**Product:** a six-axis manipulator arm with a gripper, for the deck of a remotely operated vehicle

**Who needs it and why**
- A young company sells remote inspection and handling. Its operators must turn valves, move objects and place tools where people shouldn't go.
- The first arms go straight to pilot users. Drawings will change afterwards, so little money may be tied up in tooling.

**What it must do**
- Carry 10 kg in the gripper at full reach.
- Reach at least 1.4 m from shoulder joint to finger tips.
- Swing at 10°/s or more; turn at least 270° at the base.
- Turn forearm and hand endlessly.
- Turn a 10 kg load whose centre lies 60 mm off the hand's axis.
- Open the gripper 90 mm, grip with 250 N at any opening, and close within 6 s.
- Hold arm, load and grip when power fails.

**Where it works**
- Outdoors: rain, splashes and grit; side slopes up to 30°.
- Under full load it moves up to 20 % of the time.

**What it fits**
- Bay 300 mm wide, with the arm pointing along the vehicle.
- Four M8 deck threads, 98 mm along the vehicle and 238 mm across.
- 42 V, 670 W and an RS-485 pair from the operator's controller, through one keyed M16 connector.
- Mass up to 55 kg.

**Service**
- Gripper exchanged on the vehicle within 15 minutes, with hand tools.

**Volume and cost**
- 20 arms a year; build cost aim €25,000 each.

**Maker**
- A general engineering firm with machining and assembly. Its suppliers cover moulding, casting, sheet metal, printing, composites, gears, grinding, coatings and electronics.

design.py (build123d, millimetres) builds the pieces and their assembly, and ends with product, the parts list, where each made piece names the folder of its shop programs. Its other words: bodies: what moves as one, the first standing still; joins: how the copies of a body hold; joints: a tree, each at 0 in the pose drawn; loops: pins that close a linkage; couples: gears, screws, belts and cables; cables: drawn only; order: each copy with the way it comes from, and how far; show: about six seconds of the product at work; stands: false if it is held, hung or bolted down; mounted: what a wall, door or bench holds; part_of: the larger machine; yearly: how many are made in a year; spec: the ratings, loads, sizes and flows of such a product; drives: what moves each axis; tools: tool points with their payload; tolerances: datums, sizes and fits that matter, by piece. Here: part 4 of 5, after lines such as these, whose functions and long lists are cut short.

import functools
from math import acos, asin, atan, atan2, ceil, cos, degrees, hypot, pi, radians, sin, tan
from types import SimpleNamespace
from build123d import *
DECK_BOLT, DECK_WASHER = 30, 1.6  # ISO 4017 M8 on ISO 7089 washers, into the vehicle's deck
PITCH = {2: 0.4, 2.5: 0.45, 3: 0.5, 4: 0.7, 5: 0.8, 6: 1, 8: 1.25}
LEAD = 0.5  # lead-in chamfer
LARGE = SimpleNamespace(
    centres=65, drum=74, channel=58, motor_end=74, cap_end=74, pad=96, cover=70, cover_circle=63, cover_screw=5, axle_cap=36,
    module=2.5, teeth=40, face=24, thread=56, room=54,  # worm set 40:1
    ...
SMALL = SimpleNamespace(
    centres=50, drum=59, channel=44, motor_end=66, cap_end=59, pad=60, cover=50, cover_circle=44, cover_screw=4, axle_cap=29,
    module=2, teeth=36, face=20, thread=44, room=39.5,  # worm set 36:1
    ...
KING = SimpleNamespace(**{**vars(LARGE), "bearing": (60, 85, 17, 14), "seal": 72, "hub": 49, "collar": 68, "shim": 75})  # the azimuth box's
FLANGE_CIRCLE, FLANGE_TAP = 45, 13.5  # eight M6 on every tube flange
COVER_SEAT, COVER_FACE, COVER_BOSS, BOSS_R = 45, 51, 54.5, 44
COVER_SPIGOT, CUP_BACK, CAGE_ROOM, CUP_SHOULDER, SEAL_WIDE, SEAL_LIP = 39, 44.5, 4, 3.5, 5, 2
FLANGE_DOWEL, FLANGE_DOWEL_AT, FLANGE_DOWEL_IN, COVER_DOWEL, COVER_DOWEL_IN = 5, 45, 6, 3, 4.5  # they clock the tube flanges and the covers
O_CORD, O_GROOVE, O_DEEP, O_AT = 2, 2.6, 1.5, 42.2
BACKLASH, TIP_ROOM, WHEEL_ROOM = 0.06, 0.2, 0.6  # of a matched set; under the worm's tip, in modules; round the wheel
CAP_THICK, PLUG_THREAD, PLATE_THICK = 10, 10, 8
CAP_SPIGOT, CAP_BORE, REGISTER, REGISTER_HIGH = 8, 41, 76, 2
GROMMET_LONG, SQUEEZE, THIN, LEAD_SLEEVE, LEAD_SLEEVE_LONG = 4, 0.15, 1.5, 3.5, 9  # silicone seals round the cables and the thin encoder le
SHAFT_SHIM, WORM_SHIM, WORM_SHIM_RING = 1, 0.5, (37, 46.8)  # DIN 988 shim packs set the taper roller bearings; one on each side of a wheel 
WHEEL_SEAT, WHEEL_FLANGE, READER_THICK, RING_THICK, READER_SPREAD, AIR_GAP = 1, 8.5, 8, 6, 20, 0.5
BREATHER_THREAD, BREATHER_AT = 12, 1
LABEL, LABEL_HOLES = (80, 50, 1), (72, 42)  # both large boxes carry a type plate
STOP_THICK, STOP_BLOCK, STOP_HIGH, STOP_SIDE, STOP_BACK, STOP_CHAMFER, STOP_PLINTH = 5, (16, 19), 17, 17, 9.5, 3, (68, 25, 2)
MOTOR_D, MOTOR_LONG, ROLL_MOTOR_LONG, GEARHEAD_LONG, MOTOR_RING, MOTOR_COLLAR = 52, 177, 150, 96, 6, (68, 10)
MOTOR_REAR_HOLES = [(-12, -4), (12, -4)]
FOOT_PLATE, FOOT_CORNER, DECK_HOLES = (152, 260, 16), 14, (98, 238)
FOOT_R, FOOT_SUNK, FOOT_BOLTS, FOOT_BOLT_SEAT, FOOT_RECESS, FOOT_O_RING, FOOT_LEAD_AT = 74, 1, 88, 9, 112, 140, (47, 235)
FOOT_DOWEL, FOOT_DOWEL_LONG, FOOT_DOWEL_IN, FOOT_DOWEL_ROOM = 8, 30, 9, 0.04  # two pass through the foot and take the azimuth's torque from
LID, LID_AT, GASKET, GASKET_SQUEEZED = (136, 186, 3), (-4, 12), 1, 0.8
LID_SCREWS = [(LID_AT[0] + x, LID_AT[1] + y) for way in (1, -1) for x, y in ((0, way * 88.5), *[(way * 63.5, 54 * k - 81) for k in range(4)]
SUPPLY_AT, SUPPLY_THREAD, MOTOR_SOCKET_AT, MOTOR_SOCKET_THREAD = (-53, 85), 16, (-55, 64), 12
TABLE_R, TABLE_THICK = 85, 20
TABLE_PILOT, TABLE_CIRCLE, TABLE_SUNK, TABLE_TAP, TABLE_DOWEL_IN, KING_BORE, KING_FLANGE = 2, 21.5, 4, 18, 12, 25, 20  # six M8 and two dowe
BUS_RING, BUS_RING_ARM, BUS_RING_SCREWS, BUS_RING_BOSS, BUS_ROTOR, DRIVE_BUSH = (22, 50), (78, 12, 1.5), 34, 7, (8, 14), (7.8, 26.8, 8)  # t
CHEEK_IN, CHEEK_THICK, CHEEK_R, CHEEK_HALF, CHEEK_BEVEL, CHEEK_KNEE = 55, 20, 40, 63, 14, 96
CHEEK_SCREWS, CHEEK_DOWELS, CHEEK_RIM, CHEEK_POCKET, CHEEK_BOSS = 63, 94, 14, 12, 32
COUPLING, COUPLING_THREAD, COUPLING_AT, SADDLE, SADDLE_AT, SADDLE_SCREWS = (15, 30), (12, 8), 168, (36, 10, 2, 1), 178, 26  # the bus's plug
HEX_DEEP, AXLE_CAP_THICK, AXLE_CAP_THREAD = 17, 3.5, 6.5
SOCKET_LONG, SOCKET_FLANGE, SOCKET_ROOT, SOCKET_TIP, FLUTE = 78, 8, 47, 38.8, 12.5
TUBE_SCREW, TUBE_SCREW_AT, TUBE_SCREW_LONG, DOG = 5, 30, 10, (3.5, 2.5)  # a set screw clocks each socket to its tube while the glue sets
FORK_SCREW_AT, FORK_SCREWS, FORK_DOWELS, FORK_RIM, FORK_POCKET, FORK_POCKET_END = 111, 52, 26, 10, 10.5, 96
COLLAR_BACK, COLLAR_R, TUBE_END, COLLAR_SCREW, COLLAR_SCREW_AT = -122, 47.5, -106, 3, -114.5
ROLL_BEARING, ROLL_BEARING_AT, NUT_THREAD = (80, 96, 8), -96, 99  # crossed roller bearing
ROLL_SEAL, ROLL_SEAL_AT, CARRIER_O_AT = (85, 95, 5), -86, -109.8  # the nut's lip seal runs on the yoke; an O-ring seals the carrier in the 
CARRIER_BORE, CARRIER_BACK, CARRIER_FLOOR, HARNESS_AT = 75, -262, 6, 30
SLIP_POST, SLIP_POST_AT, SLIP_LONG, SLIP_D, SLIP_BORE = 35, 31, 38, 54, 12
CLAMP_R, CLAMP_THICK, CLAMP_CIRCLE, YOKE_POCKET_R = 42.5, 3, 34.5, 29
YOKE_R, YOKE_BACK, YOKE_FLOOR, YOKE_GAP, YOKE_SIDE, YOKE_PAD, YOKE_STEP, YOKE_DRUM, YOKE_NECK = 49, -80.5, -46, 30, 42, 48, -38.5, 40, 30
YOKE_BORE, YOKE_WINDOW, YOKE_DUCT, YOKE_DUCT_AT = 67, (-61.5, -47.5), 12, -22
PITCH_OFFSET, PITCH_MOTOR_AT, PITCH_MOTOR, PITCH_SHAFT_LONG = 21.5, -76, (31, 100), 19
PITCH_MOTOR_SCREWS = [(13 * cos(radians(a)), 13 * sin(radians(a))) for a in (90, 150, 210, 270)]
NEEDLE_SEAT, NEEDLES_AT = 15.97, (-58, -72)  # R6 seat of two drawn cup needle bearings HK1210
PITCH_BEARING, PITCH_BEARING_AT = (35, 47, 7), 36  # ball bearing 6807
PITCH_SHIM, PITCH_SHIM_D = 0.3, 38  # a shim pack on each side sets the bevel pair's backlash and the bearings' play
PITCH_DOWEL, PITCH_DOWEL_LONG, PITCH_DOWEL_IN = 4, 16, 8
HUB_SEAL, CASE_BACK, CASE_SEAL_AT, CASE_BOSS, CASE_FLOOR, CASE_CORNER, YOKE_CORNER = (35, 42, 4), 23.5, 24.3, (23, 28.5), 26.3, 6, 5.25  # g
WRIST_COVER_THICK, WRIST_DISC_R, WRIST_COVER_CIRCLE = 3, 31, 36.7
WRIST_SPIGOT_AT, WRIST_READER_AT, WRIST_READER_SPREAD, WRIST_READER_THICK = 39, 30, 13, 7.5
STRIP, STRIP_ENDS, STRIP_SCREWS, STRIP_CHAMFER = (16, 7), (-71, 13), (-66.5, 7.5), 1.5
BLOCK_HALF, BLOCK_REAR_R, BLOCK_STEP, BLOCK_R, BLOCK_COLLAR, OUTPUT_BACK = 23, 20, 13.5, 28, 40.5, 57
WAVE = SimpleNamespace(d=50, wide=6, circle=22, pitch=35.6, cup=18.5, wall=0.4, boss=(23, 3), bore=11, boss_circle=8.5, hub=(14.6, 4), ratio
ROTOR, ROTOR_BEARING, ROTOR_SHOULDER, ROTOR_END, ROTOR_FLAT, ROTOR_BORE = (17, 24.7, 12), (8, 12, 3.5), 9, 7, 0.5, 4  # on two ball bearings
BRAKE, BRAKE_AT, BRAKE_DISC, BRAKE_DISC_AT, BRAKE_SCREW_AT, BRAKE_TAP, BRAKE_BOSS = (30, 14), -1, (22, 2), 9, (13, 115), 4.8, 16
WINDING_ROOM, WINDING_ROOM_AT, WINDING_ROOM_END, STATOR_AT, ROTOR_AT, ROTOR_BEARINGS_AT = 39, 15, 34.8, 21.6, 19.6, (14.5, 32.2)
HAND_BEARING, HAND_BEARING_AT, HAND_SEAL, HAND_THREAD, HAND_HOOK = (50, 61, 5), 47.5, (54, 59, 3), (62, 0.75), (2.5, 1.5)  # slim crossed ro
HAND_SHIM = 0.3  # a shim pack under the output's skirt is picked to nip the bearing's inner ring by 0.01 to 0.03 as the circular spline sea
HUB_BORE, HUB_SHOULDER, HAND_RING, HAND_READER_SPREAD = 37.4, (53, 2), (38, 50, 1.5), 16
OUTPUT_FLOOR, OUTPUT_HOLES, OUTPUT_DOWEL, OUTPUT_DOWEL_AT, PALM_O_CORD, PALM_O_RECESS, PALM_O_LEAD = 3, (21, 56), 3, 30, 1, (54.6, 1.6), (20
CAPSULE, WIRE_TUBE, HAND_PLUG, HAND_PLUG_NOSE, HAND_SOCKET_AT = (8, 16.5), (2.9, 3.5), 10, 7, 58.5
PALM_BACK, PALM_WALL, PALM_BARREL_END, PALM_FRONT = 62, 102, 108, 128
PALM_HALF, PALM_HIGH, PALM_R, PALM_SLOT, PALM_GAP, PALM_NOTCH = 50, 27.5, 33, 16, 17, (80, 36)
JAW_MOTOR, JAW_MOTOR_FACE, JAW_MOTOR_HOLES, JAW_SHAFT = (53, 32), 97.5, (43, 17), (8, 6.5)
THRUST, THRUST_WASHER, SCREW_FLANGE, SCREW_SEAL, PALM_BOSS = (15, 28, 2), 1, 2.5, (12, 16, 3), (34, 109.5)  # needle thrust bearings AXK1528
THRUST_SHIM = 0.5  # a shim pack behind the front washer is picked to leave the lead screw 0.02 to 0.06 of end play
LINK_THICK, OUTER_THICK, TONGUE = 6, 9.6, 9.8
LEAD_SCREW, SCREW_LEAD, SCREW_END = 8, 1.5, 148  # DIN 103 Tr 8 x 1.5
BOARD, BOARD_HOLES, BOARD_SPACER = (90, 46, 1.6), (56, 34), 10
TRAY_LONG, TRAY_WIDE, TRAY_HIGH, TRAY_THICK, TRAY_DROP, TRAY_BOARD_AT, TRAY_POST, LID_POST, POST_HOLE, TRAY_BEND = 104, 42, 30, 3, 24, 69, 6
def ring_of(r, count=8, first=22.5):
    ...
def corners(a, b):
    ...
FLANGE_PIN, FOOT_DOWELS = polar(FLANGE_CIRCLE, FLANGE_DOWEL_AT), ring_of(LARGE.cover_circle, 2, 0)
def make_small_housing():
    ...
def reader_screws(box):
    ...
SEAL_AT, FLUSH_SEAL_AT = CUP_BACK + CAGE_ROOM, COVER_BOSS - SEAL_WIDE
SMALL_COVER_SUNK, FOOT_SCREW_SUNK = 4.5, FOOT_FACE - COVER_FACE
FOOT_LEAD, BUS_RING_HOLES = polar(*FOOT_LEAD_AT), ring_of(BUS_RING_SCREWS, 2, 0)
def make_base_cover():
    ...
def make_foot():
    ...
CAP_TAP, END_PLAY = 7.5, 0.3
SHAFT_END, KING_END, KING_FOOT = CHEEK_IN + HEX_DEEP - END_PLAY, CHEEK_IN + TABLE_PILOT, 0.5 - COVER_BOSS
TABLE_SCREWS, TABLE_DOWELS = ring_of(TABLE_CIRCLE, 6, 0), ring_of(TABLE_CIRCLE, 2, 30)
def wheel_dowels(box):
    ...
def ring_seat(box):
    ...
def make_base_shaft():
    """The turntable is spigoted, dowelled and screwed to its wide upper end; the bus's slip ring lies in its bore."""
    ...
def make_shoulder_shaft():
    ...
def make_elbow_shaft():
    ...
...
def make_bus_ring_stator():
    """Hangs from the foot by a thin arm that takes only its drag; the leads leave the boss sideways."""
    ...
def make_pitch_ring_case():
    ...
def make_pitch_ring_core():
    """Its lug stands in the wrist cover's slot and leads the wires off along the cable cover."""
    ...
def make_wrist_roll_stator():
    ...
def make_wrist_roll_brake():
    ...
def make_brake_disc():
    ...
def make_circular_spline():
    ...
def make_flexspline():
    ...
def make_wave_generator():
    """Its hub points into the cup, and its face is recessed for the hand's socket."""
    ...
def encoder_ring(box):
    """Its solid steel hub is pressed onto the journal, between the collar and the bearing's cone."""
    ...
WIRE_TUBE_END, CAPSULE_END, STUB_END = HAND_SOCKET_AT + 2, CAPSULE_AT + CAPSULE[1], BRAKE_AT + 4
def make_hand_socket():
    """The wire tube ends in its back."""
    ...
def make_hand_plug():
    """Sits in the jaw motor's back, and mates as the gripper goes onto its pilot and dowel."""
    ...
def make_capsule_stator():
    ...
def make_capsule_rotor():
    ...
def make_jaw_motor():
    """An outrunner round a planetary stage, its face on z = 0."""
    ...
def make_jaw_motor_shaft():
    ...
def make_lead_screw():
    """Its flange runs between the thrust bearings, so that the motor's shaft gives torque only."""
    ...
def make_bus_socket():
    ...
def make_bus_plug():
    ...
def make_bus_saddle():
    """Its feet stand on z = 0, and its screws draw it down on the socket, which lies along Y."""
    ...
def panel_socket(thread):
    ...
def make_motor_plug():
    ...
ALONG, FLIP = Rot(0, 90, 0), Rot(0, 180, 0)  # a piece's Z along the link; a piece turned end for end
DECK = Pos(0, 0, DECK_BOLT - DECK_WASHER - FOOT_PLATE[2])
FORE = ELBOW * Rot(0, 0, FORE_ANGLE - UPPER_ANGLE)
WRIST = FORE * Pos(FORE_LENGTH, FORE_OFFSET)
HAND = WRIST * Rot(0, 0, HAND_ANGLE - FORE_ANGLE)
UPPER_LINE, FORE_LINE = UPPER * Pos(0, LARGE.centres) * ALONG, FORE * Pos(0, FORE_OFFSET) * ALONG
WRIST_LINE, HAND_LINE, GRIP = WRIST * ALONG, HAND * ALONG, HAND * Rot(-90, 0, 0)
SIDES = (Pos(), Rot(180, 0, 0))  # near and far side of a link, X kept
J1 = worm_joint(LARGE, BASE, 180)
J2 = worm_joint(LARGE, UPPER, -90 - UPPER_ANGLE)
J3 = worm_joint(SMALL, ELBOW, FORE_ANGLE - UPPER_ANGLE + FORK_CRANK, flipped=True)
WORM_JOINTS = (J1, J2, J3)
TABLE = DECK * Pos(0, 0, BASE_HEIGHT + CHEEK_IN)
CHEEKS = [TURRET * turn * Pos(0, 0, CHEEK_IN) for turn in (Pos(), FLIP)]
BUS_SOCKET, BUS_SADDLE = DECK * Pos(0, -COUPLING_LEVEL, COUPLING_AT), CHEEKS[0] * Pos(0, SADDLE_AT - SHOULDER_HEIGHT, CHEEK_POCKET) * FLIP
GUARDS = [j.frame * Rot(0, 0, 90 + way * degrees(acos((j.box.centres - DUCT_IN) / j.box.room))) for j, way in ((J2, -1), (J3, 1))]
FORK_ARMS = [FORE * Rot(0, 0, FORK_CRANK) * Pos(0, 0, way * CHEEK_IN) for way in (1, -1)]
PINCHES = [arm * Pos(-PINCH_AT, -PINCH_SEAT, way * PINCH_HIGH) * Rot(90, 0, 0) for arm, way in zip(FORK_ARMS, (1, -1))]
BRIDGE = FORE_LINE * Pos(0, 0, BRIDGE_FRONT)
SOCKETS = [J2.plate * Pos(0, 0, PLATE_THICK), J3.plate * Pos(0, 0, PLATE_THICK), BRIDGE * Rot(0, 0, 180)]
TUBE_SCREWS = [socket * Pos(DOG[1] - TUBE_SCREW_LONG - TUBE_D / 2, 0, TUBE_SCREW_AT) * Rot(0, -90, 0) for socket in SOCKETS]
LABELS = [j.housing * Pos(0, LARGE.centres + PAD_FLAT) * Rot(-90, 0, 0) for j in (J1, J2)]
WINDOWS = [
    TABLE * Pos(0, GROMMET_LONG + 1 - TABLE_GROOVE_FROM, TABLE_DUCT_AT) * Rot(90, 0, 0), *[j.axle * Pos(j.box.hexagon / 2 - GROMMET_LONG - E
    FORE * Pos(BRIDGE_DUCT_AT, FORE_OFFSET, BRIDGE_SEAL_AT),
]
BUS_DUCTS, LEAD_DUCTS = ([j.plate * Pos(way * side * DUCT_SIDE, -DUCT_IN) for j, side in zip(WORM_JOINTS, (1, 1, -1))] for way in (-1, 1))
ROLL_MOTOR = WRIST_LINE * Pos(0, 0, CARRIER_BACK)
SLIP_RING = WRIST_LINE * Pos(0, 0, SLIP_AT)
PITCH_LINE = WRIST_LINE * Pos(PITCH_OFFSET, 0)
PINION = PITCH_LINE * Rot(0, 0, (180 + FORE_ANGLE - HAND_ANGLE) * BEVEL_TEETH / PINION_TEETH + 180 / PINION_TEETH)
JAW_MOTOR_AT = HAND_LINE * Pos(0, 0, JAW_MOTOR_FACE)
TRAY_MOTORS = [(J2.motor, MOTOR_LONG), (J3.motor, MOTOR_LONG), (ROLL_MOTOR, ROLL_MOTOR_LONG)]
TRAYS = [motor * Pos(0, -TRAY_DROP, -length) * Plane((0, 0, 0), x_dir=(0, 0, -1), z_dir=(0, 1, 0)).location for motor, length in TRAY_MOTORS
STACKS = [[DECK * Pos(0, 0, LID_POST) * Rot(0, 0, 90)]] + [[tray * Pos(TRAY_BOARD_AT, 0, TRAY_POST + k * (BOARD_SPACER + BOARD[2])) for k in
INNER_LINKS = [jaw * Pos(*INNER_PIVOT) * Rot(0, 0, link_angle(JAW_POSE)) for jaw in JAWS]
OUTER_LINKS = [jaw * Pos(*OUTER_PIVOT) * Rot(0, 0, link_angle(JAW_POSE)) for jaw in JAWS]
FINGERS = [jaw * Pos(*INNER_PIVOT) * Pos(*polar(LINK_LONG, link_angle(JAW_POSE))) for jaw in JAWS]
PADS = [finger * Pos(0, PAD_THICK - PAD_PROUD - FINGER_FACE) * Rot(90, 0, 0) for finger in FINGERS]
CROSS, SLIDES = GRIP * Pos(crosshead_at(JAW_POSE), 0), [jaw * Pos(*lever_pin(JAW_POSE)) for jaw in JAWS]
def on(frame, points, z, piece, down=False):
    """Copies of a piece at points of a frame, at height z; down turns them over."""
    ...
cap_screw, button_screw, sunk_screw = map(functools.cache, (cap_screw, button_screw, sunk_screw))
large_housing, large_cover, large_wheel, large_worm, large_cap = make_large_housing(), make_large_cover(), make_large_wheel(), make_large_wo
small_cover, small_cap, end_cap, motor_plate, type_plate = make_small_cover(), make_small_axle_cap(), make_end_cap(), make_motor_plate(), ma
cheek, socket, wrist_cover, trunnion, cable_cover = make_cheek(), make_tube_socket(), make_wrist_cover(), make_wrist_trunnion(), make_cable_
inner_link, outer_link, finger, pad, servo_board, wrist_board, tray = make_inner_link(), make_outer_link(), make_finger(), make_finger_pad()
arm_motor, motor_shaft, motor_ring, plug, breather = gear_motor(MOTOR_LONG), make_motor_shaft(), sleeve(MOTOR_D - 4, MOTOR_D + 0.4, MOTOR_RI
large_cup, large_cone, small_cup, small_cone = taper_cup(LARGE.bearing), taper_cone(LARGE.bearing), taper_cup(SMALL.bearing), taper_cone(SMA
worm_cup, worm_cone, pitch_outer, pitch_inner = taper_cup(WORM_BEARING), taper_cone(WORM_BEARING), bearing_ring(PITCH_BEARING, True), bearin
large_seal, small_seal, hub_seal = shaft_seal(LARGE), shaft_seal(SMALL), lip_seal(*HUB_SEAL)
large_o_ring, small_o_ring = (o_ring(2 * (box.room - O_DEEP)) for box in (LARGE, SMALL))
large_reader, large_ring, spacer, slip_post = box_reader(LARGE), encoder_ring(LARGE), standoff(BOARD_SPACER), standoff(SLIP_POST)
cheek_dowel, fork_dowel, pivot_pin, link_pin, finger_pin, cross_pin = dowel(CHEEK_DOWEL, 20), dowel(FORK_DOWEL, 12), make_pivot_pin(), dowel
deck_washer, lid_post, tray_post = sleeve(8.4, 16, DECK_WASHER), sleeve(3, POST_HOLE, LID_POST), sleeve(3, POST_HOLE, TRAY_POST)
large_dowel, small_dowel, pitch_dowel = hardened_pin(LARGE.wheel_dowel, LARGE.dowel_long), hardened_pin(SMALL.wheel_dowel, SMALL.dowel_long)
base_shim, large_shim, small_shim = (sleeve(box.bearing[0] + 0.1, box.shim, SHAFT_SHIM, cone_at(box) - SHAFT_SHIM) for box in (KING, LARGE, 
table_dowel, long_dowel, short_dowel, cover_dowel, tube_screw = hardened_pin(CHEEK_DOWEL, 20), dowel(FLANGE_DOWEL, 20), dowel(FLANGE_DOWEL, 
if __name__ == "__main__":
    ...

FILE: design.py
    worm_shim, pitch_shim = sleeve(*WORM_SHIM_RING, WORM_SHIM), sleeve(PITCH_BEARING[0] + 0.1, PITCH_SHIM_D, PITCH_SHIM)
    bus_grommet, elbow_grommet, lead_grommet, duct_plug, lead_sleeve = grommet(LARGE.bus), grommet(SMALL.bus), grommet(THIN), grommet(0), grommet(THIN, LEAD_SLEEVE, LEAD_SLEEVE_LONG)
    needle_cup, needles, deck_bolt = make_needle_bearing_cup(), make_needle_bearing_needles(), hex_bolt(8, DECK_BOLT)
    foot_dowel, bore_plug, rotor_outer, rotor_inner = hardened_pin(FOOT_DOWEL, FOOT_DOWEL_LONG), grommet(0, YOKE_DUCT), bearing_ring(ROTOR_BEARING, True), bearing_ring(ROTOR_BEARING, False)
    thrust_cage, thrust_washer = sleeve(*THRUST), sleeve(*THRUST[:2], THRUST_WASHER)
    flange, big = ring_of(FLANGE_CIRCLE), (J1, J2)
    large_sides = [J1.covers[1], *J2.covers]
    dowel_at = lambda box: box.web / 2 + WHEEL_FLANGE - LEAD
    back_of_cup = Pos(0, 0, CUP_BACK) * FLIP

    assembly = Compound(children=[
        DECK * make_foot_plate(),  # Foot plate-1
        DECK * make_bay_lid(),  # Bay lid-1
        DECK * Pos(0, 0, LID[2]) * make_lid_gasket(),  # Lid gasket-1
        *on(DECK, LID_SCREWS, 0, sunk_screw(3, 10), down=True),  # Lid screw
        *on(DECK, corners(*DECK_HOLES), FOOT_PLATE[2], deck_washer),  # Deck washer
        *on(DECK, corners(*DECK_HOLES), FOOT_PLATE[2] + DECK_WASHER, deck_bolt),  # Deck bolt
        *on(DECK, corners(FOOT_BOLTS, FOOT_BOLTS), FOOT_BOLT_SEAT, button_screw(8, 16), down=True),  # Foot screw
        DECK * Pos(*SUPPLY_AT, FOOT_PLATE[2]) * panel_socket(SUPPLY_THREAD),  # Supply socket-1
        DECK * Pos(*MOTOR_SOCKET_AT, FOOT_PLATE[2]) * panel_socket(MOTOR_SOCKET_THREAD),  # Motor socket-1
        DECK * Pos(*MOTOR_SOCKET_AT, FOOT_PLATE[2]) * make_motor_plug(),  # Motor plug-1
        J1.covers[1] * make_foot(),  # Foot-1
        *on(J1.covers[1], FOOT_DOWELS, COVER_SEAT - FOOT_DOWEL_IN, foot_dowel),  # Foot dowel
        DECK * Pos(0, 0, FOOT_PLATE[2] - FOOT_SUNK - O_DEEP + O_CORD / 2) * o_ring(FOOT_O_RING),  # Foot O-ring-1
        *[j.housing * large_housing for j in big],  # Large housing
        J3.housing * make_small_housing(),  # Small housing-1
        J1.covers[0] * make_base_cover(),  # Base cover-1
        *[place * large_cover for place in J2.covers],  # Large cover
        *[place * small_cover for place in J3.covers],  # Small cover
        *[s for j in big for place in j.covers for s in on(place, ring_of(LARGE.cover_circle), COVER_FACE, button_screw(5, 16))],  # Large cover screw
        *[s for place in J3.covers for s in on(place, ring_of(SMALL.cover_circle), COVER_BOSS - SMALL_COVER_SUNK, cap_screw(4, 12))],  # Small cover screw
        *[s for j in (J2, J3) for s in on(j.covers[1], [(0, j.box.cover_circle)], COVER_SEAT - COVER_DOWEL_IN, cover_dowel)],  # Cover dowel
        J1.covers[0] * back_of_cup * taper_cup(KING.bearing),  # Base bearing cup-1
        J1.covers[0] * back_of_cup * taper_cone(KING.bearing),  # Base bearing cone-1
        *[place * back_of_cup * large_cup for place in large_sides],  # Large bearing cup
        *[place * back_of_cup * large_cone for place in large_sides],  # Large bearing cone
        *[place * back_of_cup * small_cup for place in J3.covers],  # Small bearing cup
        *[place * back_of_cup * small_cone for place in J3.covers],  # Small bearing cone
        J1.covers[0] * Pos(0, 0, FLUSH_SEAL_AT) * shaft_seal(KING),  # Base shaft seal-1
        *[place * Pos(0, 0, SEAL_AT) * large_seal for place in large_sides],  # Large shaft seal
        *[place * Pos(0, 0, SEAL_AT) * small_seal for place in J3.covers],  # Small shaft seal
        *[place * Pos(0, 0, O_AT) * large_o_ring for j in big for place in j.covers],  # Large O-ring
        *[place * Pos(0, 0, O_AT) * small_o_ring for place in J3.covers],  # Small O-ring
        J1.axle * make_base_shaft(),  # Base shaft-1
        J2.axle * make_shoulder_shaft(),  # Shoulder shaft-1
        J3.axle * make_elbow_shaft(),  # Elbow shaft-1
        *[j.axle * large_wheel for j in big],  # Large worm wheel
        J3.axle * make_small_wheel(),  # Small worm wheel-1
        *[s for j in big for s in on(j.axle, ring_of(LARGE.wheel_circle), -LARGE.web / 2, cap_screw(6, 16), down=True)],  # Large wheel screw
        *on(J3.axle, ring_of(SMALL.wheel_circle), -SMALL.web / 2, cap_screw(5, 16), down=True),  # Small wheel screw
        *[s for j in big for s in on(j.axle, wheel_dowels(LARGE), dowel_at(LARGE), large_dowel, down=True)],  # Large wheel dowel
        *on(J3.axle, wheel_dowels(SMALL), dowel_at(SMALL), small_dowel, down=True),  # Small wheel dowel
        J1.axle * base_shim,  # Base shim-1
        *[place * large_shim for place in large_sides],  # Large shim
        *[place * small_shim for place in J3.covers],  # Small shim
        GUARDS[0] * make_large_coil_guard(),  # Large coil guard-1
        GUARDS[1] * make_small_coil_guard(),  # Small coil guard-1
        *[place * bus_grommet for place in (*WINDOWS[:2], BUS_DUCTS[1])],  # Bus grommet
        *[place * elbow_grommet for place in (WINDOWS[2], BUS_DUCTS[2], WINDOWS[3])],  # Elbow grommet
        *[place * lead_grommet for place in LEAD_DUCTS[1:]],  # Lead grommet
        *[place * duct_plug for place in (BUS_DUCTS[0], LEAD_DUCTS[0])],  # Duct plug
        *[j.axle * Pos(0, 0, ring_seat(LARGE) - RING_THICK) * large_ring for j in big],  # Large encoder ring
        J3.axle * Pos(0, 0, ring_seat(SMALL) - RING_THICK) * encoder_ring(SMALL),  # Small encoder ring-1
        *[j.covers[1] * Pos(0, 0, LARGE.hub_face) * large_reader for j in big],  # Large encoder head
        J3.covers[1] * Pos(0, 0, SMALL.hub_face) * box_reader(SMALL),  # Small encoder head-1
        *[s for j in WORM_JOINTS for s in on(j.covers[1], reader_screws(j.box), j.box.hub_face - READER_THICK, cap_screw(2.5, 12), down=True)],  # Encoder screw
        J1.covers[1] * make_bus_ring_stator(),  # Bus ring stator-1
        J1.covers[1] * Pos(0, 0, BUS_RING_TOP - BUS_ROTOR[1]) * dowel(BUS_ROTOR[0], COVER_SEAT - BUS_RING_TOP + BUS_ROTOR[1] - 0.05),  # Bus ring rotor-1
        J1.covers[1] * sleeve(*DRIVE_BUSH, BUS_RING_TOP - BUS_ROTOR[1] + 2),  # Drive bush-1
        *on(J1.covers[1], BUS_RING_HOLES, COVER_BOSS + BUS_RING_ARM[2], button_screw(3, 6)),  # Bus ring screw
        *[j.worm * large_worm for j in big],  # Large worm
        J3.worm * make_small_worm(),  # Small worm-1
        *[end * Pos(0, 0, -CAP_SPIGOT) * FLIP * worm_cup for j in WORM_JOINTS for end in (j.cap, j.plate)],  # Worm bearing cup
        *[end * Pos(0, 0, -CAP_SPIGOT) * FLIP * worm_cone for j in WORM_JOINTS for end in (j.cap, j.plate)],  # Worm bearing cone
        *[j.cap * Pos(0, 0, -CAP_SPIGOT) * worm_shim for j in WORM_JOINTS],  # Worm shim
        *[j.cap * end_cap for j in WORM_JOINTS],  # End cap
        *[j.cap * Pos(0, 0, CAP_THICK) * plug for j in WORM_JOINTS],  # Grease plug
        J3.cap * Pos(0, 0, CAP_THICK) * make_stop_plate(),  # Stop plate-1
        *[j.plate * motor_plate for j in WORM_JOINTS],  # Motor plate
        *[s for place in (J1.plate, SOCKETS[2]) for s in on(place, [FLANGE_PIN], -FLANGE_DOWEL_IN, short_dowel)],  # Short flange dowel
        *[s for j in (J2, J3) for s in on(j.plate, [FLANGE_PIN], -FLANGE_DOWEL_IN, long_dowel)],  # Long flange dowel
        *[s for place, z in ((J1.cap, CAP_THICK), (J2.cap, CAP_THICK), (J1.plate, PLATE_THICK), (SOCKETS[2], SOCKET_FLANGE)) for s in on(place, flange, z, cap_screw(6, 20))],  # Short flange screw
        *[s for place, z in ((J3.cap, CAP_THICK + STOP_THICK), (SOCKETS[0], SOCKET_FLANGE), (SOCKETS[1], SOCKET_FLANGE)) for s in on(place, flange, z, cap_screw(6, 25))],  # Long flange screw
        J1.motor * gear_motor(MOTOR_LONG, sealed=True),  # Base gear motor-1
        J1.motor * Pos(0, 0, -GEARHEAD_LONG - MOTOR_RING) * motor_ring,  # Gearhead adapter ring-1
        J1.shaft * motor_shaft,  # Base motor shaft-1
        *[j.motor * arm_motor for j in (J2, J3)],  # Arm gear motor
        *[j.shaft * motor_shaft for j in (J2, J3)],  # Arm motor shaft
        *[s for j in WORM_JOINTS for s in on(j.plate, MOTOR_SCREWS, 0, cap_screw(4, 16), down=True)],  # Motor screw
        *[j.housing * Pos(LARGE.motor_end, BREATHER_AT) * ALONG * breather for j in big],  # Breather
        *[place * type_plate for place in LABELS],  # Type plate
        *[s for place in LABELS for s in on(place, corners(*LABEL_HOLES), LABEL[2], button_screw(3, 6))],  # Type plate screw
        TABLE * make_turntable(),  # Turntable-1
        *on(TABLE, TABLE_SCREWS, TABLE_THICK - TABLE_SUNK, cap_screw(8, 30)),  # Table screw
        *on(TABLE, TABLE_DOWELS, TABLE_PILOT - TABLE_DOWEL_IN, table_dowel),  # Table dowel
        *[place * cheek for place in CHEEKS],  # Cheek
        *[s for place in CHEEKS for s in on(place * Pos(0, CHEEK_BOLTS), ring_of(CHEEK_SCREWS / 2, 2, 0), CHEEK_THICK - SCREW_SUNK, cap_screw(8, 25))],  # Cheek screw
        *[s for place in CHEEKS for s in on(place * Pos(0, CHEEK_BOLTS), ring_of(CHEEK_DOWELS / 2, 2, 0), -11.5, cheek_dowel)],  # Cheek dowel
        *[place * Pos(0, 0, HEX_DEEP) * large_cap for place in CHEEKS],  # Large axle cap
        BUS_SADDLE * make_bus_saddle(),  # Bus saddle-1
        *on(BUS_SADDLE, ring_of(SADDLE_SCREWS / 2, 2, 0), SADDLE[2], button_screw(3, 6)),  # Saddle screw
        BUS_SOCKET * make_bus_socket(),  # Bus socket-1
        BUS_SOCKET * Pos(0, 0, COUPLING[1]) * make_bus_plug(),  # Bus plug-1
        *[place * socket for place in SOCKETS],  # Tube socket
        *[place * tube_screw for place in TUBE_SCREWS],  # Tube screw
        UPPER_LINE * make_upper_tube(),  # Upper tube-1
        FORK_ARMS[0] * make_near_fork_arm(),  # Near fork arm-1
        FORK_ARMS[1] * make_far_fork_arm(),  # Far fork arm-1
        *[place * cap_screw(8, 30) for place in PINCHES],  # Pinch screw
        BRIDGE * make_fork_bridge(),  # Fork bridge-1
        *[s for way in (1, -1) for s in on(FORE, fork_points(FORK_SCREWS), way * (CHEEK_IN + CHEEK_THICK - SCREW_SUNK), cap_screw(8, 25), down=way < 0)],  # Fork screw
        *[s for way in (1, -1) for s in on(FORE, fork_points(FORK_DOWELS), way * (CHEEK_IN - 5.5), fork_dowel, down=way < 0)],  # Fork dowel
        *[FORE * side * Pos(0, 0, CHEEK_IN + HEX_DEEP) * small_cap for side in SIDES],  # Small axle cap
        FORE_LINE * make_forearm_tube(),  # Forearm tube-1
        WRIST_LINE * make_tube_collar(),  # Tube collar-1
        *[WRIST_LINE * plane.location * sunk_screw(COLLAR_SCREW, 10) for plane in radial_planes(COLLAR_R, COLLAR_SCREW_AT)],  # Collar screw
        WRIST_LINE * make_drive_carrier(),  # Drive carrier-1

        WRIST_LINE * Pos(0, 0, CARRIER_O_AT) * o_ring(2 * CARRIER_O_R),  # Carrier O-ring-1
        WRIST_LINE * make_bearing_nut(),  # Bearing nut-1
        WRIST_LINE * Pos(0, 0, ROLL_SEAL_AT) * lip_seal(*ROLL_SEAL, dust_lip=True),  # Roll seal-1
        WRIST_LINE * Pos(0, 0, ROLL_BEARING_AT) * bearing_ring(ROLL_BEARING, True),  # Roll bearing outer ring-1
        WRIST_LINE * Pos(0, 0, ROLL_BEARING_AT) * bearing_ring(ROLL_BEARING, False),  # Roll bearing inner ring-1
        WRIST_LINE * Pos(0, 0, ROLL_BEARING_AT - CLAMP_THICK) * make_bearing_clamp(),  # Bearing clamp-1
        *on(WRIST_LINE, CLAMP_SCREWS, ROLL_BEARING_AT - CLAMP_THICK, cap_screw(3, 10), down=True),  # Clamp screw
        ROLL_MOTOR * gear_motor(ROLL_MOTOR_LONG),  # Roll gear motor-1
        ROLL_MOTOR * motor_shaft,  # Roll motor shaft-1
        *on(ROLL_MOTOR, MOTOR_SCREWS, CARRIER_FLOOR, cap_screw(4, 12)),  # Roll motor screw
        WRIST_LINE * make_roll_shaft(),  # Roll shaft-1
        *on(SLIP_RING, SLIP_POSTS, 0, slip_post, down=True),  # Slip ring post
        SLIP_RING * make_slip_ring_stator(),  # Slip ring stator-1
        SLIP_RING * make_slip_ring_rotor(),  # Slip ring rotor-1
        *on(ROLL_MOTOR, SLIP_POSTS, 0, cap_screw(3, 12), down=True),  # Slip ring screw
        WRIST_LINE * make_wrist_yoke(),  # Wrist yoke-1
        WRIST_LINE * Pos(YOKE_DUCT_AT, 0, PITCH_MOTOR_AT) * make_duct_seal(),  # Duct seal-1
        *[place * bore_plug for place in (WRIST_LINE * Pos(0, 0, ROLL_SHAFT_END), HAND * SIDES[1] * Pos(0, 0, PITCH_BEARING_END - GROMMET_LONG - 1))],  # Bore plug
        PITCH_LINE * Pos(0, 0, PITCH_MOTOR_AT) * make_pitch_motor(),  # Pitch gear motor-1
        PINION * Pos(0, 0, PITCH_MOTOR_AT) * make_pitch_motor_shaft(),  # Pitch motor shaft-1
        *on(PITCH_LINE, PITCH_MOTOR_SCREWS, YOKE_FLOOR, cap_screw(3, 35)),  # Pitch motor screw
        *[PITCH_LINE * Pos(0, 0, z) * needle_cup for z in NEEDLES_AT],  # Needle bearing cup
        *[PITCH_LINE * Pos(0, 0, z) * needles for z in NEEDLES_AT],  # Needle bearing needles
        PINION * make_pitch_pinion(),  # Pitch pinion-1
        HAND * Pos(0, 0, -PITCH_OFFSET) * make_pitch_gear(),  # Pitch gear-1
        *on(HAND, PITCH_DOWELS, PITCH_DOWEL_IN - BLOCK_HALF, pitch_dowel, down=True),  # Pitch dowel
        HAND * make_pitch_encoder_disc(),  # Pitch encoder disc-1
        WRIST * Pos(0, 0, WRIST_SPIGOT_AT) * make_pitch_reader(),  # Pitch encoder head-1
        *on(WRIST, WRIST_READER_SCREWS, WRIST_SPIGOT_AT - WRIST_READER_THICK, cap_screw(2, 10), down=True),  # Pitch encoder screw
        WRIST * make_encoder_shield(),  # Encoder shield-1
        WRIST * SIDES[1] * make_gear_case(),  # Gear case-1
        *[WRIST * side * Pos(0, 0, CASE_SEAL_AT + HUB_SEAL[2]) * FLIP * hub_seal for side in SIDES],  # Hub seal
        HAND_LINE * make_wrist_block(),  # Wrist block-1
        *[HAND * side * trunnion for side in SIDES],  # Wrist trunnion
        HAND * make_pitch_ring_case(),  # Pitch ring case-1
        WRIST * make_pitch_ring_core(),  # Pitch ring core-1
        *[place * lead_sleeve for place in (WRIST * Pos(-WRIST_LEAD_HOLE - 1, 0, WRIST_SPIGOT_AT), J1.covers[1] * Pos(*FOOT_LEAD, COVER_SPIGOT))],  # Lead sleeve
        WRIST * SIDES[1] * Pos(-WRIST_LEAD_HOLE - 1, 0, WRIST_SPIGOT_AT) * grommet(0, LEAD_SLEEVE, LEAD_SLEEVE_LONG),  # Lead plug-1
        *[s for side in SIDES for s in on(HAND * side, TRUNNION_SCREWS, PITCH_BEARING_END - TRUNNION_SUNK, cap_screw(3, 20))],  # Trunnion screw
        *[WRIST * side * Pos(0, 0, PITCH_BEARING_AT) * pitch_outer for side in SIDES],  # Pitch bearing outer ring
        *[WRIST * side * Pos(0, 0, PITCH_BEARING_AT) * pitch_inner for side in SIDES],  # Pitch bearing inner ring
        *[HAND * side * Pos(0, 0, PITCH_BEARING_AT - PITCH_SHIM) * pitch_shim for side in SIDES],  # Pitch shim
        *[WRIST * side * wrist_cover for side in SIDES],  # Wrist cover
        *[s for side in SIDES for s in on(WRIST * side, ring_of(WRIST_COVER_CIRCLE), WRIST_COVER_FACE, button_screw(3, 20))],  # Wrist cover screw
        *[WRIST * side * Pos(0, 0, YOKE_PAD) * cable_cover for side in SIDES],  # Cable cover
        *[s for side in SIDES for s in on(WRIST * side, [(x, 0) for x in STRIP_SCREWS], YOKE_PAD + STRIP[1], sunk_screw(3, 10))],  # Cable cover screw
        HAND_LINE * make_capsule_stator(),  # Capsule stator-1
        HAND_LINE * make_capsule_rotor(),  # Capsule rotor-1
        HAND_LINE * sleeve(*WIRE_TUBE, WIRE_TUBE_END - BRAKE_AT, BRAKE_AT),  # Wire tube-1
        HAND_LINE * make_wrist_roll_brake(),  # Wrist roll brake-1
        HAND_LINE * Pos(0, 0, BRAKE_DISC_AT) * make_brake_disc(),  # Brake disc-1
        HAND_LINE * make_brake_plate(),  # Brake plate-1
        *on(HAND_LINE, BRAKE_SCREWS, WINDING_ROOM_AT, cap_screw(2, 20)),  # Brake screw
        HAND_LINE * Pos(0, 0, STATOR_AT) * make_wrist_roll_stator(),  # Wrist roll stator-1
        HAND_LINE * sleeve(*ROTOR, ROTOR_AT),  # Wrist roll rotor-1
        HAND_LINE * make_rotor_shaft(),  # Rotor shaft-1
        *[HAND_LINE * Pos(0, 0, z) * rotor_outer for z in ROTOR_BEARINGS_AT],  # Rotor bearing outer ring
        *[HAND_LINE * Pos(0, 0, z) * rotor_inner for z in ROTOR_BEARINGS_AT],  # Rotor bearing inner ring
        HAND_LINE * make_motor_shield(),  # Motor shield-1
        *on(HAND_LINE, MOTOR_SHIELD_SCREWS, MOTOR_SHIELD_FACE, cap_screw(2.5, 8)),  # Motor shield screw
        HAND_LINE * make_flexspline(),  # Flexspline-1
        *on(HAND_LINE, CUP_SCREWS, CUP_AT + WAVE.boss[1], cap_screw(3, 8)),  # Flexspline screw
        HAND_LINE * make_wave_generator(),  # Wave generator-1
        HAND_LINE * make_circular_spline(),  # Circular spline-1
        HAND_LINE * make_wrist_roll_hub(),  # Wrist roll hub-1
        HAND_LINE * sleeve(*HAND_RING, HUB_BACK - HAND_RING[2]),  # Hand encoder ring-1
        HAND_LINE * Pos(0, 0, HAND_READER_FACE) * Rot(0, 0, -90) * make_hand_reader(),  # Hand encoder head-1
        HAND_LINE * Pos(0, 0, HAND_BEARING_AT) * bearing_ring(HAND_BEARING, True),  # Hand bearing outer ring-1
        HAND_LINE * Pos(0, 0, HAND_BEARING_AT) * bearing_ring(HAND_BEARING, False),  # Hand bearing inner ring-1
        HAND_LINE * sleeve(HAND_BEARING[0] + 0.1, HUB_SHOULDER[0], HAND_SHIM, HAND_BEARING_FRONT),  # Hand shim-1
        HAND_LINE * make_wrist_roll_nut(),  # Wrist roll nut-1
        HAND_LINE * Pos(0, 0, HAND_SEAL_AT) * lip_seal(*HAND_SEAL),  # Hand seal-1
        HAND_LINE * make_wrist_roll_output(),  # Wrist roll output-1
        *on(HAND_LINE, SPLINE_SCREWS, OUTPUT_FRONT, sunk_screw(3, 16)),  # Output screw
        HAND_LINE * Pos(0, 0, PALM_BACK + PALM_O_RECESS[1] - 0.55 * PALM_O_CORD) * o_ring(JAW_MOTOR[0], PALM_O_CORD),  # Gripper O-ring-1
        GRIP * make_gripper_body(),  # Gripper body-1
        *on(HAND_LINE, OUTPUT_SCREWS, PALM_BARREL_END, cap_screw(3, 50)),  # Gripper screw
        *on(HAND_LINE, [OUTPUT_PIN], PALM_BACK + 5.5, hardened_pin(OUTPUT_DOWEL, 10), down=True),  # Gripper dowel
        HAND_LINE * make_hand_socket(),  # Hand socket-1
        HAND_LINE * make_hand_plug(),  # Hand plug-1
        JAW_MOTOR_AT * make_jaw_motor(),  # Jaw motor-1
        JAW_MOTOR_AT * make_jaw_motor_shaft(),  # Jaw motor shaft-1
        HAND_LINE * make_lead_screw(),  # Lead screw-1
        *[HAND_LINE * Pos(0, 0, z) * thrust_cage for z in (SCREW_FLANGE_AT + SCREW_FLANGE, SCREW_FLANGE_AT - THRUST[2])],  # Thrust bearing
        *[HAND_LINE * Pos(0, 0, z) * thrust_washer for z in (THRUST_END - THRUST_SHIM - THRUST_WASHER, JAW_MOTOR_FACE)],  # Thrust washer
        HAND_LINE * sleeve(*THRUST[:2], THRUST_SHIM, THRUST_END - THRUST_SHIM),  # Thrust shim-1
        HAND_LINE * Pos(0, 0, THRUST_END) * lip_seal(*SCREW_SEAL),  # Screw seal-1
        *on(HAND_LINE, corners(*JAW_MOTOR_HOLES), PALM_WALL, cap_screw(3, 10)),  # Jaw motor screw
        CROSS * make_crosshead(),  # Crosshead-1
        *[place * cross_pin for place in SLIDES],  # Crosshead pin
        *[place * Pos(0, 0, way * (PALM_SLOT - 0.1 - LINK_THICK / 2)) * inner_link for place in INNER_LINKS for way in (1, -1)],  # Inner link
        *[place * outer_link for place in OUTER_LINKS],  # Outer link
        *[place * finger for place in FINGERS],  # Finger
        *[place * pad for place in PADS],  # Finger pad
        *on(GRIP, PALM_PINS, -PALM_HIGH, pivot_pin),  # Pivot pin
        *[place * Pos(0, 0, -15) * link_pin for place in FINGERS],  # Link pin
        *[place * Pos(*PIN_STEP, -9) * finger_pin for place in FINGERS],  # Finger pin
        *[place * tray for place in TRAYS],  # Board tray
        *[s for motor, length in TRAY_MOTORS for s in on(motor, MOTOR_REAR_HOLES, -length - TRAY_THICK, cap_screw(3, 8), down=True)],  # Tray screw
        *on(DECK, corners(*BOARD_HOLES[::-1]), 0, lid_post),  # Lid post
        *[s for place in TRAYS for s in on(place, TRAY_POSTS, 0, tray_post)],  # Tray post
        *[stack[0] * servo_board for stack in STACKS[:3]],  # Servo board
        *[place * wrist_board for place in STACKS[3]],  # Wrist board
        *[s for place in STACKS[3][:-1] for s in on(place, corners(*BOARD_HOLES), BOARD[2], spacer)],  # Board spacer
        *[s for stack in STACKS for s in on(stack[-1], corners(*BOARD_HOLES), BOARD[2], cap_screw(3, 6))],  # Board screw
    ])


# ================================================================ the product
def at(frame, x=0, y=0, z=0):
    return [round(v, 3) for v in (frame * Pos(x, y, z)).position]


def way(frame, x=0, y=0, z=1):
    return [round(v, 5) for v in ((frame * Pos(x, y, z)).position - frame.position).normalized()]


def n(name, first=1, last=None):
    return [f"{name}-{k}" for k in range(first, (last or first) + 1)]


def nth(name, k, count):
    """The k-th set of so many copies, counted from 0."""
    return n(name, k * count + 1, (k + 1) * count)


def put(copies, frame=None, travel=30, x=0, y=0, z=1, **more):
    return {"put": [copies] if isinstance(copies, str) else copies, **({"from": way(frame, x, y, z), "travel": travel} if frame is not None else {}), **more}


def group(name, steps, frame=None, travel=30, x=0, y=0, z=1, **more):
    return [{"group": name, "steps": steps}, put("@" + name, frame, travel, x, y, z, **more)]


def thread(d, start, end, male=False, pitch=None):
    return {"male": male, "d": d, "pitch": pitch or PITCH[d], "from": list(start), "to": list(end)}


def threads(d, points, top, bottom):
    return [thread(d, (x, y, top), (x, y, bottom)) for x, y in points]


def made(name, material, finish, **more):
    return {name: {"folder": name.lower().replace(" ", "_"), "material": material, "finish": finish, **more}}


def bought(name, what, material=None, finish="stainless steel", grams=None, **more):
    return {name: {"bought": what, "finish": finish, **({"material": material, "grams": grams} if material else {}), **more}}


def unit(what, material, finish, **parts):
    return {name.replace("_", " "): {"bought": what, "material": material, "finish": finish, "grams": grams} for name, grams in parts.items()}


ALLOY, STRONG, STEEL, STAINLESS, BRONZE = "aluminium 6061-T6", "aluminium 7075-T6", "alloy steel 42CrMo4", "stainless steel 303", "phosphor bronze"
GREY, LIGHT, CARBON, BLACK = "#565b6a anodised aluminium", "#767d8f anodised aluminium", "#24231b plastic", "#141414 paint"
BIG_MOTOR = "brushless planetary gear motor 52 mm, 42 V 280 W, 40:1, 27 N m at 88 rpm, splined shaft"
BASE_MOTOR_NAME, ARM_MOTOR_NAME = BIG_MOTOR + ", with brake and Hall sensors, sealed IP67", BIG_MOTOR + ", with brake and encoder"
ROLL_MOTOR_NAME = "brushless planetary gear motor 52 mm, 42 V 60 W, 353:1, 30 N m at 10 rpm, splined shaft, with brake, Hall sensors and absolute RS-485 encoder"
PITCH_MOTOR_NAME = "brushless planetary gear motor 31 mm, 42 V 50 W, 196:1, 8 N m at 32 rpm, with brake and encoder"
WAVE_NAME = "strain wave reducer, cup component set 14, 100 to 1, 7.8 N m, its wave generator bored to order"
FRAMELESS_NAME = "frameless torque motor 40 x 9, bore 17, 0.11 N m, Hall sensors, wound for 42 V and 3,100 rpm"
JAW_MOTOR_NAME = "flat brushless gear motor 53 x 32, a 4310 outrunner with a 10:1 planetary stage, 42 V, 2.4 N m at 100 rpm, with Hall sensors, without driver"
LEAD_SCREW_NAME = "trapezoidal screw Tr 8 x 1.5 with a thrust flange, hardened to 58 HRC and ground, from a screw maker to order"
SLIP_RING_NAME = "through-bore slip ring 12 x 54, 28 ways, 2 A, to order"
NEEDLE_NAME = "drawn cup needle bearing HK1210, 12 x 16 x 10"
MOTOR_THREADS = threads(4, MOTOR_SCREWS, 0, -8)
cap_thread = lambda box: [thread(box.cap_thread, (0, 0, -1.5), (0, 0, -AXLE_CAP_THREAD), True, 1)]
shaft_threads = lambda box: [thread(box.cap_thread, (0, 0, end * SHAFT_END), (0, 0, end * (SHAFT_END - CAP_TAP)), False, 1) for end in (1, -1)]
worm_name = lambda box: f"single-start worm module {box.module}, case-hardened and ground, of a matched worm set {box.teeth}:1 at {box.centres} centres"
wheel_name = lambda box: f"throated worm wheel module {box.module}, {box.teeth} teeth, spun-cast, of a matched worm set {box.teeth}:1 at {box.centres} centres, backlash {BACKLASH}"
spacer_threads = lambda length: [thread(3, (0, 0, 0), (0, 0, -6), True), thread(3, (0, 0, length), (0, 0, length - 7))]

PIECES = {
    **made("Foot plate", ALLOY, GREY), **made("Bay lid", "aluminium 5052-H32", GREY), **made("Lid gasket", "rubber EPDM", "black rubber"), **made("Foot", STRONG, GREY),
    **made("Large housing", ALLOY, GREY), **made("Small housing", ALLOY, GREY), **made("Base cover", ALLOY, GREY), **made("Large cover", ALLOY, GREY), **made("Small cover", ALLOY, GREY),
    **made("Base shaft", STEEL, "nickel"), **made("Shoulder shaft", STEEL, "nickel", threads=shaft_threads(LARGE)),
    **made("Elbow shaft", STEEL, "nickel", threads=shaft_threads(SMALL)),
    **made("Large coil guard", ALLOY, LIGHT), **made("Small coil guard", ALLOY, LIGHT),
    **made("End cap", ALLOY, GREY), **made("Motor plate", ALLOY, GREY), **made("Stop plate", ALLOY, GREY), **made("Type plate", "aluminium 5052-H32", "#33363f anodised aluminium"),
    **made("Large axle cap", STAINLESS, "stainless steel", threads=cap_thread(LARGE)), **made("Small axle cap", STAINLESS, "stainless steel", threads=cap_thread(SMALL)),
    **made("Turntable", STRONG, GREY), **made("Cheek", STRONG, GREY), **made("Tube socket", ALLOY, LIGHT),
    **made("Near fork arm", STRONG, GREY), **made("Far fork arm", STRONG, GREY), **made("Fork bridge", ALLOY, GREY), **made("Tube collar", ALLOY, LIGHT),
    **made("Drive carrier", ALLOY, GREY, threads=[thread(NUT_THREAD, (0, 0, CARRIER_NOSE), (0, 0, TUBE_END), True, 1)]),
    **made("Bearing nut", ALLOY, LIGHT, threads=[thread(NUT_THREAD, (0, 0, TUBE_END), (0, 0, NUT_THREAD_END), False, 1)]),
    **made("Bearing clamp", "stainless steel 304", "stainless steel"), **made("Roll shaft", STEEL, "blackened steel"),
    **made("Wrist yoke", STRONG, LIGHT), **made("Wrist cover", ALLOY, GREY), **made("Wrist trunnion", STRONG, GREY), **made("Cable cover", ALLOY, LIGHT),
    **made("Wrist block", STRONG, LIGHT, threads=[thread(HAND_THREAD[0], (0, 0, BLOCK_NOSE), (0, 0, BLOCK_COLLAR), True, HAND_THREAD[1])]),
    **made("Gear case", ALLOY, LIGHT), **made("Encoder shield", ALLOY, LIGHT),
    **made("Gripper body", STRONG, GREY), **made("Crosshead", BRONZE, "bronze"), **made("Inner link", STRONG, LIGHT), **made("Outer link", STRONG, GREY), **made("Finger", "stainless steel 304", "#8b8f99 steel"),
    **made("Finger pad", "rubber NBR", "#a9abb0 rubber"), **made("Board tray", "aluminium 5052-H32", "aluminium"), **made("Servo board", "FR4", "green plastic"), **made("Wrist board", "FR4", "green plastic"),
    **made("Brake plate", STRONG, "aluminium"), **made("Motor shield", STRONG, "aluminium"), **made("Rotor shaft", STAINLESS, "stainless steel"), **made("Wrist roll hub", STAINLESS, "stainless steel"),
    **made("Wrist roll output", STAINLESS, "#8b8f99 steel"), **made("Crosshead pin", STAINLESS, "stainless steel"),
    **made("Wrist roll nut", STRONG, LIGHT, threads=[thread(HAND_THREAD[0], (0, 0, HAND_NUT_BACK), (0, 0, HAND_THREAD_END), False, HAND_THREAD[1])]),
    **bought("Large worm", worm_name(LARGE), "case-hardening steel 16MnCr5", "ground steel", 540), **bought("Large worm wheel", wheel_name(LARGE), "aluminium bronze CuAl10Fe5Ni5", "bronze", 750),
    **bought("Small worm", worm_name(SMALL), "case-hardening steel 16MnCr5", "ground steel", 405), **bought("Small worm wheel", wheel_name(SMALL), "aluminium bronze CuAl10Fe5Ni5", "bronze", 325),
    **bought("Upper tube", "roll-wrapped carbon fibre tube 74 x 3.5, 491 long, with a glass ply on its ends, drilled to order", "carbon fibre epoxy", CARBON, 590),
    **bought("Forearm tube", "mandrel-wound carbon fibre tube 74 to 88, 431 long, with a glass ply on its ends, drilled to order", "carbon fibre epoxy", CARBON, 525),
    **bought("Base gear motor", BASE_MOTOR_NAME, "steel", BLACK, 1900, threads=MOTOR_THREADS),
    **unit(BASE_MOTOR_NAME, "stainless steel", "stainless steel", Gearhead_adapter_ring=16, Base_motor_shaft=45),
    **bought("Arm gear motor", ARM_MOTOR_NAME, "steel", BLACK, 1750, threads=MOTOR_THREADS + threads(3, MOTOR_REAR_HOLES, -MOTOR_LONG, 7 - MOTOR_LONG)), **unit(ARM_MOTOR_NAME, "steel", "steel", Arm_motor_shaft=45),
    **bought("Roll gear motor", ROLL_MOTOR_NAME, "steel", BLACK, 1300, threads=MOTOR_THREADS + threads(3, MOTOR_REAR_HOLES, -ROLL_MOTOR_LONG, 7 - ROLL_MOTOR_LONG)), **unit(ROLL_MOTOR_NAME, "steel", "steel", Roll_motor_shaft=45),
    **bought("Pitch gear motor", PITCH_MOTOR_NAME, "steel", BLACK, 380, threads=threads(3, PITCH_MOTOR_SCREWS, 0, -7)), **unit(PITCH_MOTOR_NAME, "steel", "steel", Pitch_motor_shaft=12),
    **bought("Circular spline", WAVE_NAME, "cast iron", "grey steel", 45), **bought("Flexspline", WAVE_NAME, "alloy steel", "bright steel", 18), **bought("Wave generator", WAVE_NAME, "bearing steel", "bright steel", 27),
    **bought("Wrist roll stator", FRAMELESS_NAME, "laminated silicon steel and copper", "steel", 66), **bought("Wrist roll rotor", FRAMELESS_NAME, "steel ring with neodymium magnets", "nickel", 22.4),
    **unit("spring-applied holding brake 30 x 14, 0.1 N m, 42 V", "steel", "steel", Wrist_roll_brake=52, Brake_disc=3),
    **unit("slim crossed roller bearing 50 x 61 x 5, 3.2 kN", "bearing steel 100Cr6", "ground steel", Hand_bearing_outer_ring=14, Hand_bearing_inner_ring=18),
    **unit("ball bearing MR128-2RS, 8 x 12 x 3.5", "bearing steel 100Cr6", "ground steel", Rotor_bearing_outer_ring=0.5, Rotor_bearing_inner_ring=0.6),
    **unit("absolute magnetic ring encoder 50, 17 bit, 5 V, RS-485", "steel", "black plastic", Hand_encoder_ring=8, Hand_encoder_head=1.5),
    **bought("Wire tube", "stainless capillary tube 3.5 x 0.3, cut to length", "stainless steel 304", "stainless steel", 1.5),
    **bought("Jaw motor", JAW_MOTOR_NAME, "steel and aluminium", BLACK, 215, threads=threads(3, corners(*JAW_MOTOR_HOLES), 0, -6)), **unit(JAW_MOTOR_NAME, "steel", "steel", Jaw_motor_shaft=7),
    **bought("Lead screw", LEAD_SCREW_NAME, "stainless steel 440C", "ground steel", 34, threads=[thread(LEAD_SCREW, (0, 0, SCREW_END), (0, 0, PALM_BOSS[1]), True, SCREW_LEAD)]),
    **bought("Thrust bearing", "needle thrust cage AXK1528, 15 x 28 x 2, 11 kN", "bearing steel 100Cr6", "bright steel", 4), **bought("Thrust washer", "thrust washer AS1528, 15 x 28 x 1", "hardened steel", "bright steel", 3.4),
    **bought("Pitch pinion", "straight bevel pinion module 1.25, 13 teeth, case-hardened, on a ground shank, from a gear cutter to order", "case-hardening steel 16MnCr5", "steel", 45),
    **bought("Pitch gear", "straight bevel gear module 1.25, 52 teeth, case-hardened, from a gear cutter to order", "case-hardening steel 16MnCr5", "steel", 129),
    **unit("taper roller bearing 32912, 60 x 85 x 17", "bearing steel 100Cr6", "ground steel", Base_bearing_cup=95, Base_bearing_cone=195),
    **unit("taper roller bearing 32008, 40 x 68 x 19", "bearing steel 100Cr6", "ground steel", Large_bearing_cup=89, Large_bearing_cone=181),

    **unit("taper roller bearing 32006, 30 x 55 x 17", "bearing steel 100Cr6", "ground steel", Small_bearing_cup=56, Small_bearing_cone=114),
    **unit("taper roller bearing 30204, 20 x 47 x 15.25", "bearing steel 100Cr6", "ground steel", Worm_bearing_cup=45, Worm_bearing_cone=80),
    **unit("sealed crossed roller bearing 80 x 96 x 8", "bearing steel 100Cr6", "ground steel", Roll_bearing_outer_ring=48, Roll_bearing_inner_ring=66),
    **unit("ball bearing 6807-2RS, 35 x 47 x 7", "bearing steel 100Cr6", "ground steel", Pitch_bearing_outer_ring=13, Pitch_bearing_inner_ring=16),
    **bought("Needle bearing cup", NEEDLE_NAME, "case-hardened sheet steel", "bright steel", 2.53), **bought("Needle bearing needles", NEEDLE_NAME, "bearing steel 100Cr6 needles in a steel cage", "bright steel", 2.07),
    **bought("Drive bush", "silicone bush 7.8 x 26.8 x 8", "silicone", "black rubber", 4.7), **bought("Duct seal", "silicone wire seal 13 x 4, two holes", "silicone", "black rubber", 0.55),
    **bought("Lead sleeve", "silicone cable sleeve 1.5 x 3.8 x 9", "silicone", "black rubber", 0.1), **bought("Lead plug", "silicone cavity plug 4 x 9", "silicone", "black rubber", 0.13),
    **bought("Bore plug", "silicone cavity plug 13.8 x 4", "silicone", "black rubber", 0.7), **bought("Bus saddle", "nylon saddle clip 15, two holes", "PA6", "black plastic", 0.9),
    **bought("Bus grommet", "silicone wire seal 5 x 7.3 x 4", "silicone", "black rubber", 0.1), **bought("Elbow grommet", "silicone wire seal 3.5 x 7.5 x 4", "silicone", "black rubber", 0.16),
    **bought("Lead grommet", "silicone wire seal 1.5 x 7.8 x 4", "silicone", "black rubber", 0.2), **bought("Duct plug", "silicone cavity plug 8.1 x 4", "silicone", "black rubber", 0.23),
    **bought("Base shim", "pack of shims DIN 988, 60 x 75, 1 thick", "steel", "steel", 12.4), **bought("Large shim", "pack of shims DIN 988, 40 x 50, 1 thick", "steel", "steel", 5.5), **bought("Small shim", "pack of shims DIN 988, 30 x 42, 1 thick", "steel", "steel", 5.3),
    **bought("Worm shim", "pack of shims DIN 988, 37 x 47, 0.5 thick", "steel", "steel", 2.5), **bought("Pitch shim", "pack of precision shims 35 x 38, 0.3 thick", "steel", "steel", 0.4),
    **bought("Thrust shim", "pack of precision shims 15 x 28, 0.5 thick", "steel", "steel", 1.7), **bought("Hand shim", "pack of precision shims 50 x 53, 0.3 thick", "steel", "steel", 0.6),
    **bought("Large wheel dowel", "hardened dowel pin 8 m6 x 20, steel, ISO 8734", "hardened steel, 60 HRC", "ground steel", 7.8), **bought("Small wheel dowel", "hardened dowel pin 5 m6 x 16, steel, ISO 8734", "hardened steel, 60 HRC", "ground steel", 2.4),
    **bought("Pitch dowel", "hardened dowel pin 4 m6 x 16, steel, ISO 8734", "hardened steel, 60 HRC", "ground steel", 1.6), **bought("Foot dowel", "hardened dowel pin 8 m6 x 30, steel, ISO 8734", "hardened steel, 60 HRC", "ground steel", 11.8),
    **bought("Table dowel", "hardened dowel pin 8 m6 x 20, steel, ISO 8734", "hardened steel, 60 HRC", "ground steel", 7.8), **bought("Gripper dowel", "hardened dowel pin 3 m6 x 10, stainless C1, ISO 8734", "hardened stainless steel", "ground steel", 0.55),
    **bought("Pivot pin", "headed dowel pin 6 m6 x 55, stainless", "stainless steel 304", "stainless steel", 13),
    **bought("Tube screw", "dog point set screw ISO 4028 M5 x 10, A4", "stainless steel 316", "stainless steel", 1.2, threads=[thread(TUBE_SCREW, (0, 0, 0), (0, 0, DOG[1] - TUBE_SCREW_LONG), True)]),
    **bought("Base shaft seal", "rotary shaft seal 60 x 72 x 5 with dust lip, NBR", "rubber NBR", "black rubber", 10), **bought("Hub seal", "rotary shaft seal 35 x 42 x 4, NBR", "rubber NBR", "black rubber", 3),
    **bought("Large shaft seal", "rotary shaft seal 40 x 52 x 5 with dust lip, NBR", "rubber NBR", "black rubber", 7), **bought("Small shaft seal", "rotary shaft seal 30 x 42 x 5 with dust lip, NBR", "rubber NBR", "black rubber", 5),
    **bought("Large O-ring", "ORING 105x2", finish="black rubber"), **bought("Small O-ring", "ORING 76x2", finish="black rubber"), **bought("Foot O-ring", "ORING 140x2", finish="black rubber"),
    **bought("Carrier O-ring", "ORING 79x2", finish="black rubber"), **bought("Gripper O-ring", "ORING 53x1", finish="black rubber"),
    **bought("Roll seal", "rotary shaft seal 85 x 95 x 5 with dust lip, NBR", "rubber NBR", "black rubber", 10), **bought("Hand seal", "slim rotary lip seal 54 x 59 x 3, NBR", "rubber NBR", "black rubber", 1.5),
    **bought("Screw seal", "rotary shaft seal 12 x 16 x 3, NBR", "rubber NBR", "black rubber", 0.4),
    **unit("absolute magnetic ring encoder 68, 20 bit, 5 V, RS-485", "steel", "black plastic", Large_encoder_ring=105, Large_encoder_head=8),
    **unit("absolute magnetic ring encoder 54, 19 bit, 5 V, RS-485", "steel", "black plastic", Small_encoder_ring=70, Small_encoder_head=6),
    **unit("absolute magnetic ring encoder 53, 18 bit, 5 V, RS-485", "aluminium", "black plastic", Pitch_encoder_disc=32, Pitch_encoder_head=2),
    **unit("capsule slip ring 22 mm with torque arm, 2 x 20 A and 4 signals", "aluminium", "black plastic", Bus_ring_stator=52, Bus_ring_rotor=8),
    **bought("Slip ring stator", SLIP_RING_NAME, "aluminium", "black plastic", 130, threads=threads(3, SLIP_POSTS, 0, 6)), **bought("Slip ring rotor", SLIP_RING_NAME, "aluminium", "black plastic", 33),
    **unit("capsule slip ring 12 mm, 18 ways, 2 A", "aluminium", "black plastic", Pitch_ring_case=8, Pitch_ring_core=2),
    **bought("Hand socket", "keyed low-profile contact socket 10 mm, 8 x 2 A", "LCP and brass", "black plastic", 1), **bought("Hand plug", "keyed low-profile spring-pin plug 10 mm, 8 x 2 A", "LCP and brass", "black plastic", 0.6),
    **bought("Bus socket", "keyed cable socket M12 with removable crimp contacts, 2 x 20 A and 2 signals, IP67", "PA6 and brass", "black plastic", 12, threads=[thread(COUPLING_THREAD[0], (0, 0, COUPLING[1] + COUPLING_THREAD[1]), (0, 0, COUPLING[1]), True, 1)]),
    **bought("Bus plug", "keyed cable plug M12 with removable crimp contacts, 2 x 20 A and 2 signals, IP67", "PA6 and brass", "black plastic", 11, threads=[thread(COUPLING_THREAD[0], (0, 0, 0), (0, 0, COUPLING_THREAD[1]), False, 1)]),
    **unit("capsule slip ring 8 mm, 12 ways, 2 A", "aluminium", "black plastic", Capsule_stator=2, Capsule_rotor=1),
    **bought("Supply socket", "keyed bulkhead connector M16, 2 x 20 A and 4 signals, IP67", "brass", "nickel", 22, threads=[thread(SUPPLY_THREAD, (0, 0, 0), (0, 0, -5), True, 1.5)]),
    **bought("Motor socket", "keyed bulkhead connector M12, 3 x 12 A and 8 signals, IP67", "brass", "nickel", 14, threads=[thread(MOTOR_SOCKET_THREAD, (0, 0, 0), (0, 0, -5), True, 1), thread(MOTOR_SOCKET_THREAD, (0, 0, 16), (0, 0, 6), True, 1)]),
    **bought("Motor plug", "keyed cable plug M12, 3 x 12 A and 8 signals, IP67", "PA6", "black plastic", 10, threads=[thread(MOTOR_SOCKET_THREAD, (0, 0, 7), (0, 0, 16), False, 1)]),
    **bought("Grease plug", "screw plug DIN908 M10x1, steel, hexagon socket 5", "mild steel S235", "zinc steel", 7.3, threads=[thread(PLUG_THREAD, (0, 0, 0), (0, 0, -8), True, 1)]),
    **bought("Breather", "gearbox breather M12x1.5", "stainless steel 316", "stainless steel", 25, threads=[thread(BREATHER_THREAD, (0, 0, 0), (0, 0, -9), True, 1.5)]),
    **bought("Board spacer", "brass stacking spacer M3 x 10, stud 6, tapped 7 deep", "brass", "brass", 2.1, threads=spacer_threads(BOARD_SPACER)),
    **bought("Slip ring post", "brass stacking spacer M3 x 35, stud 6, tapped 7 deep", "brass", "brass", 7.7, threads=spacer_threads(SLIP_POST)),
    **bought("Deck bolt", "ISO4017 M8x30", hosted=True),
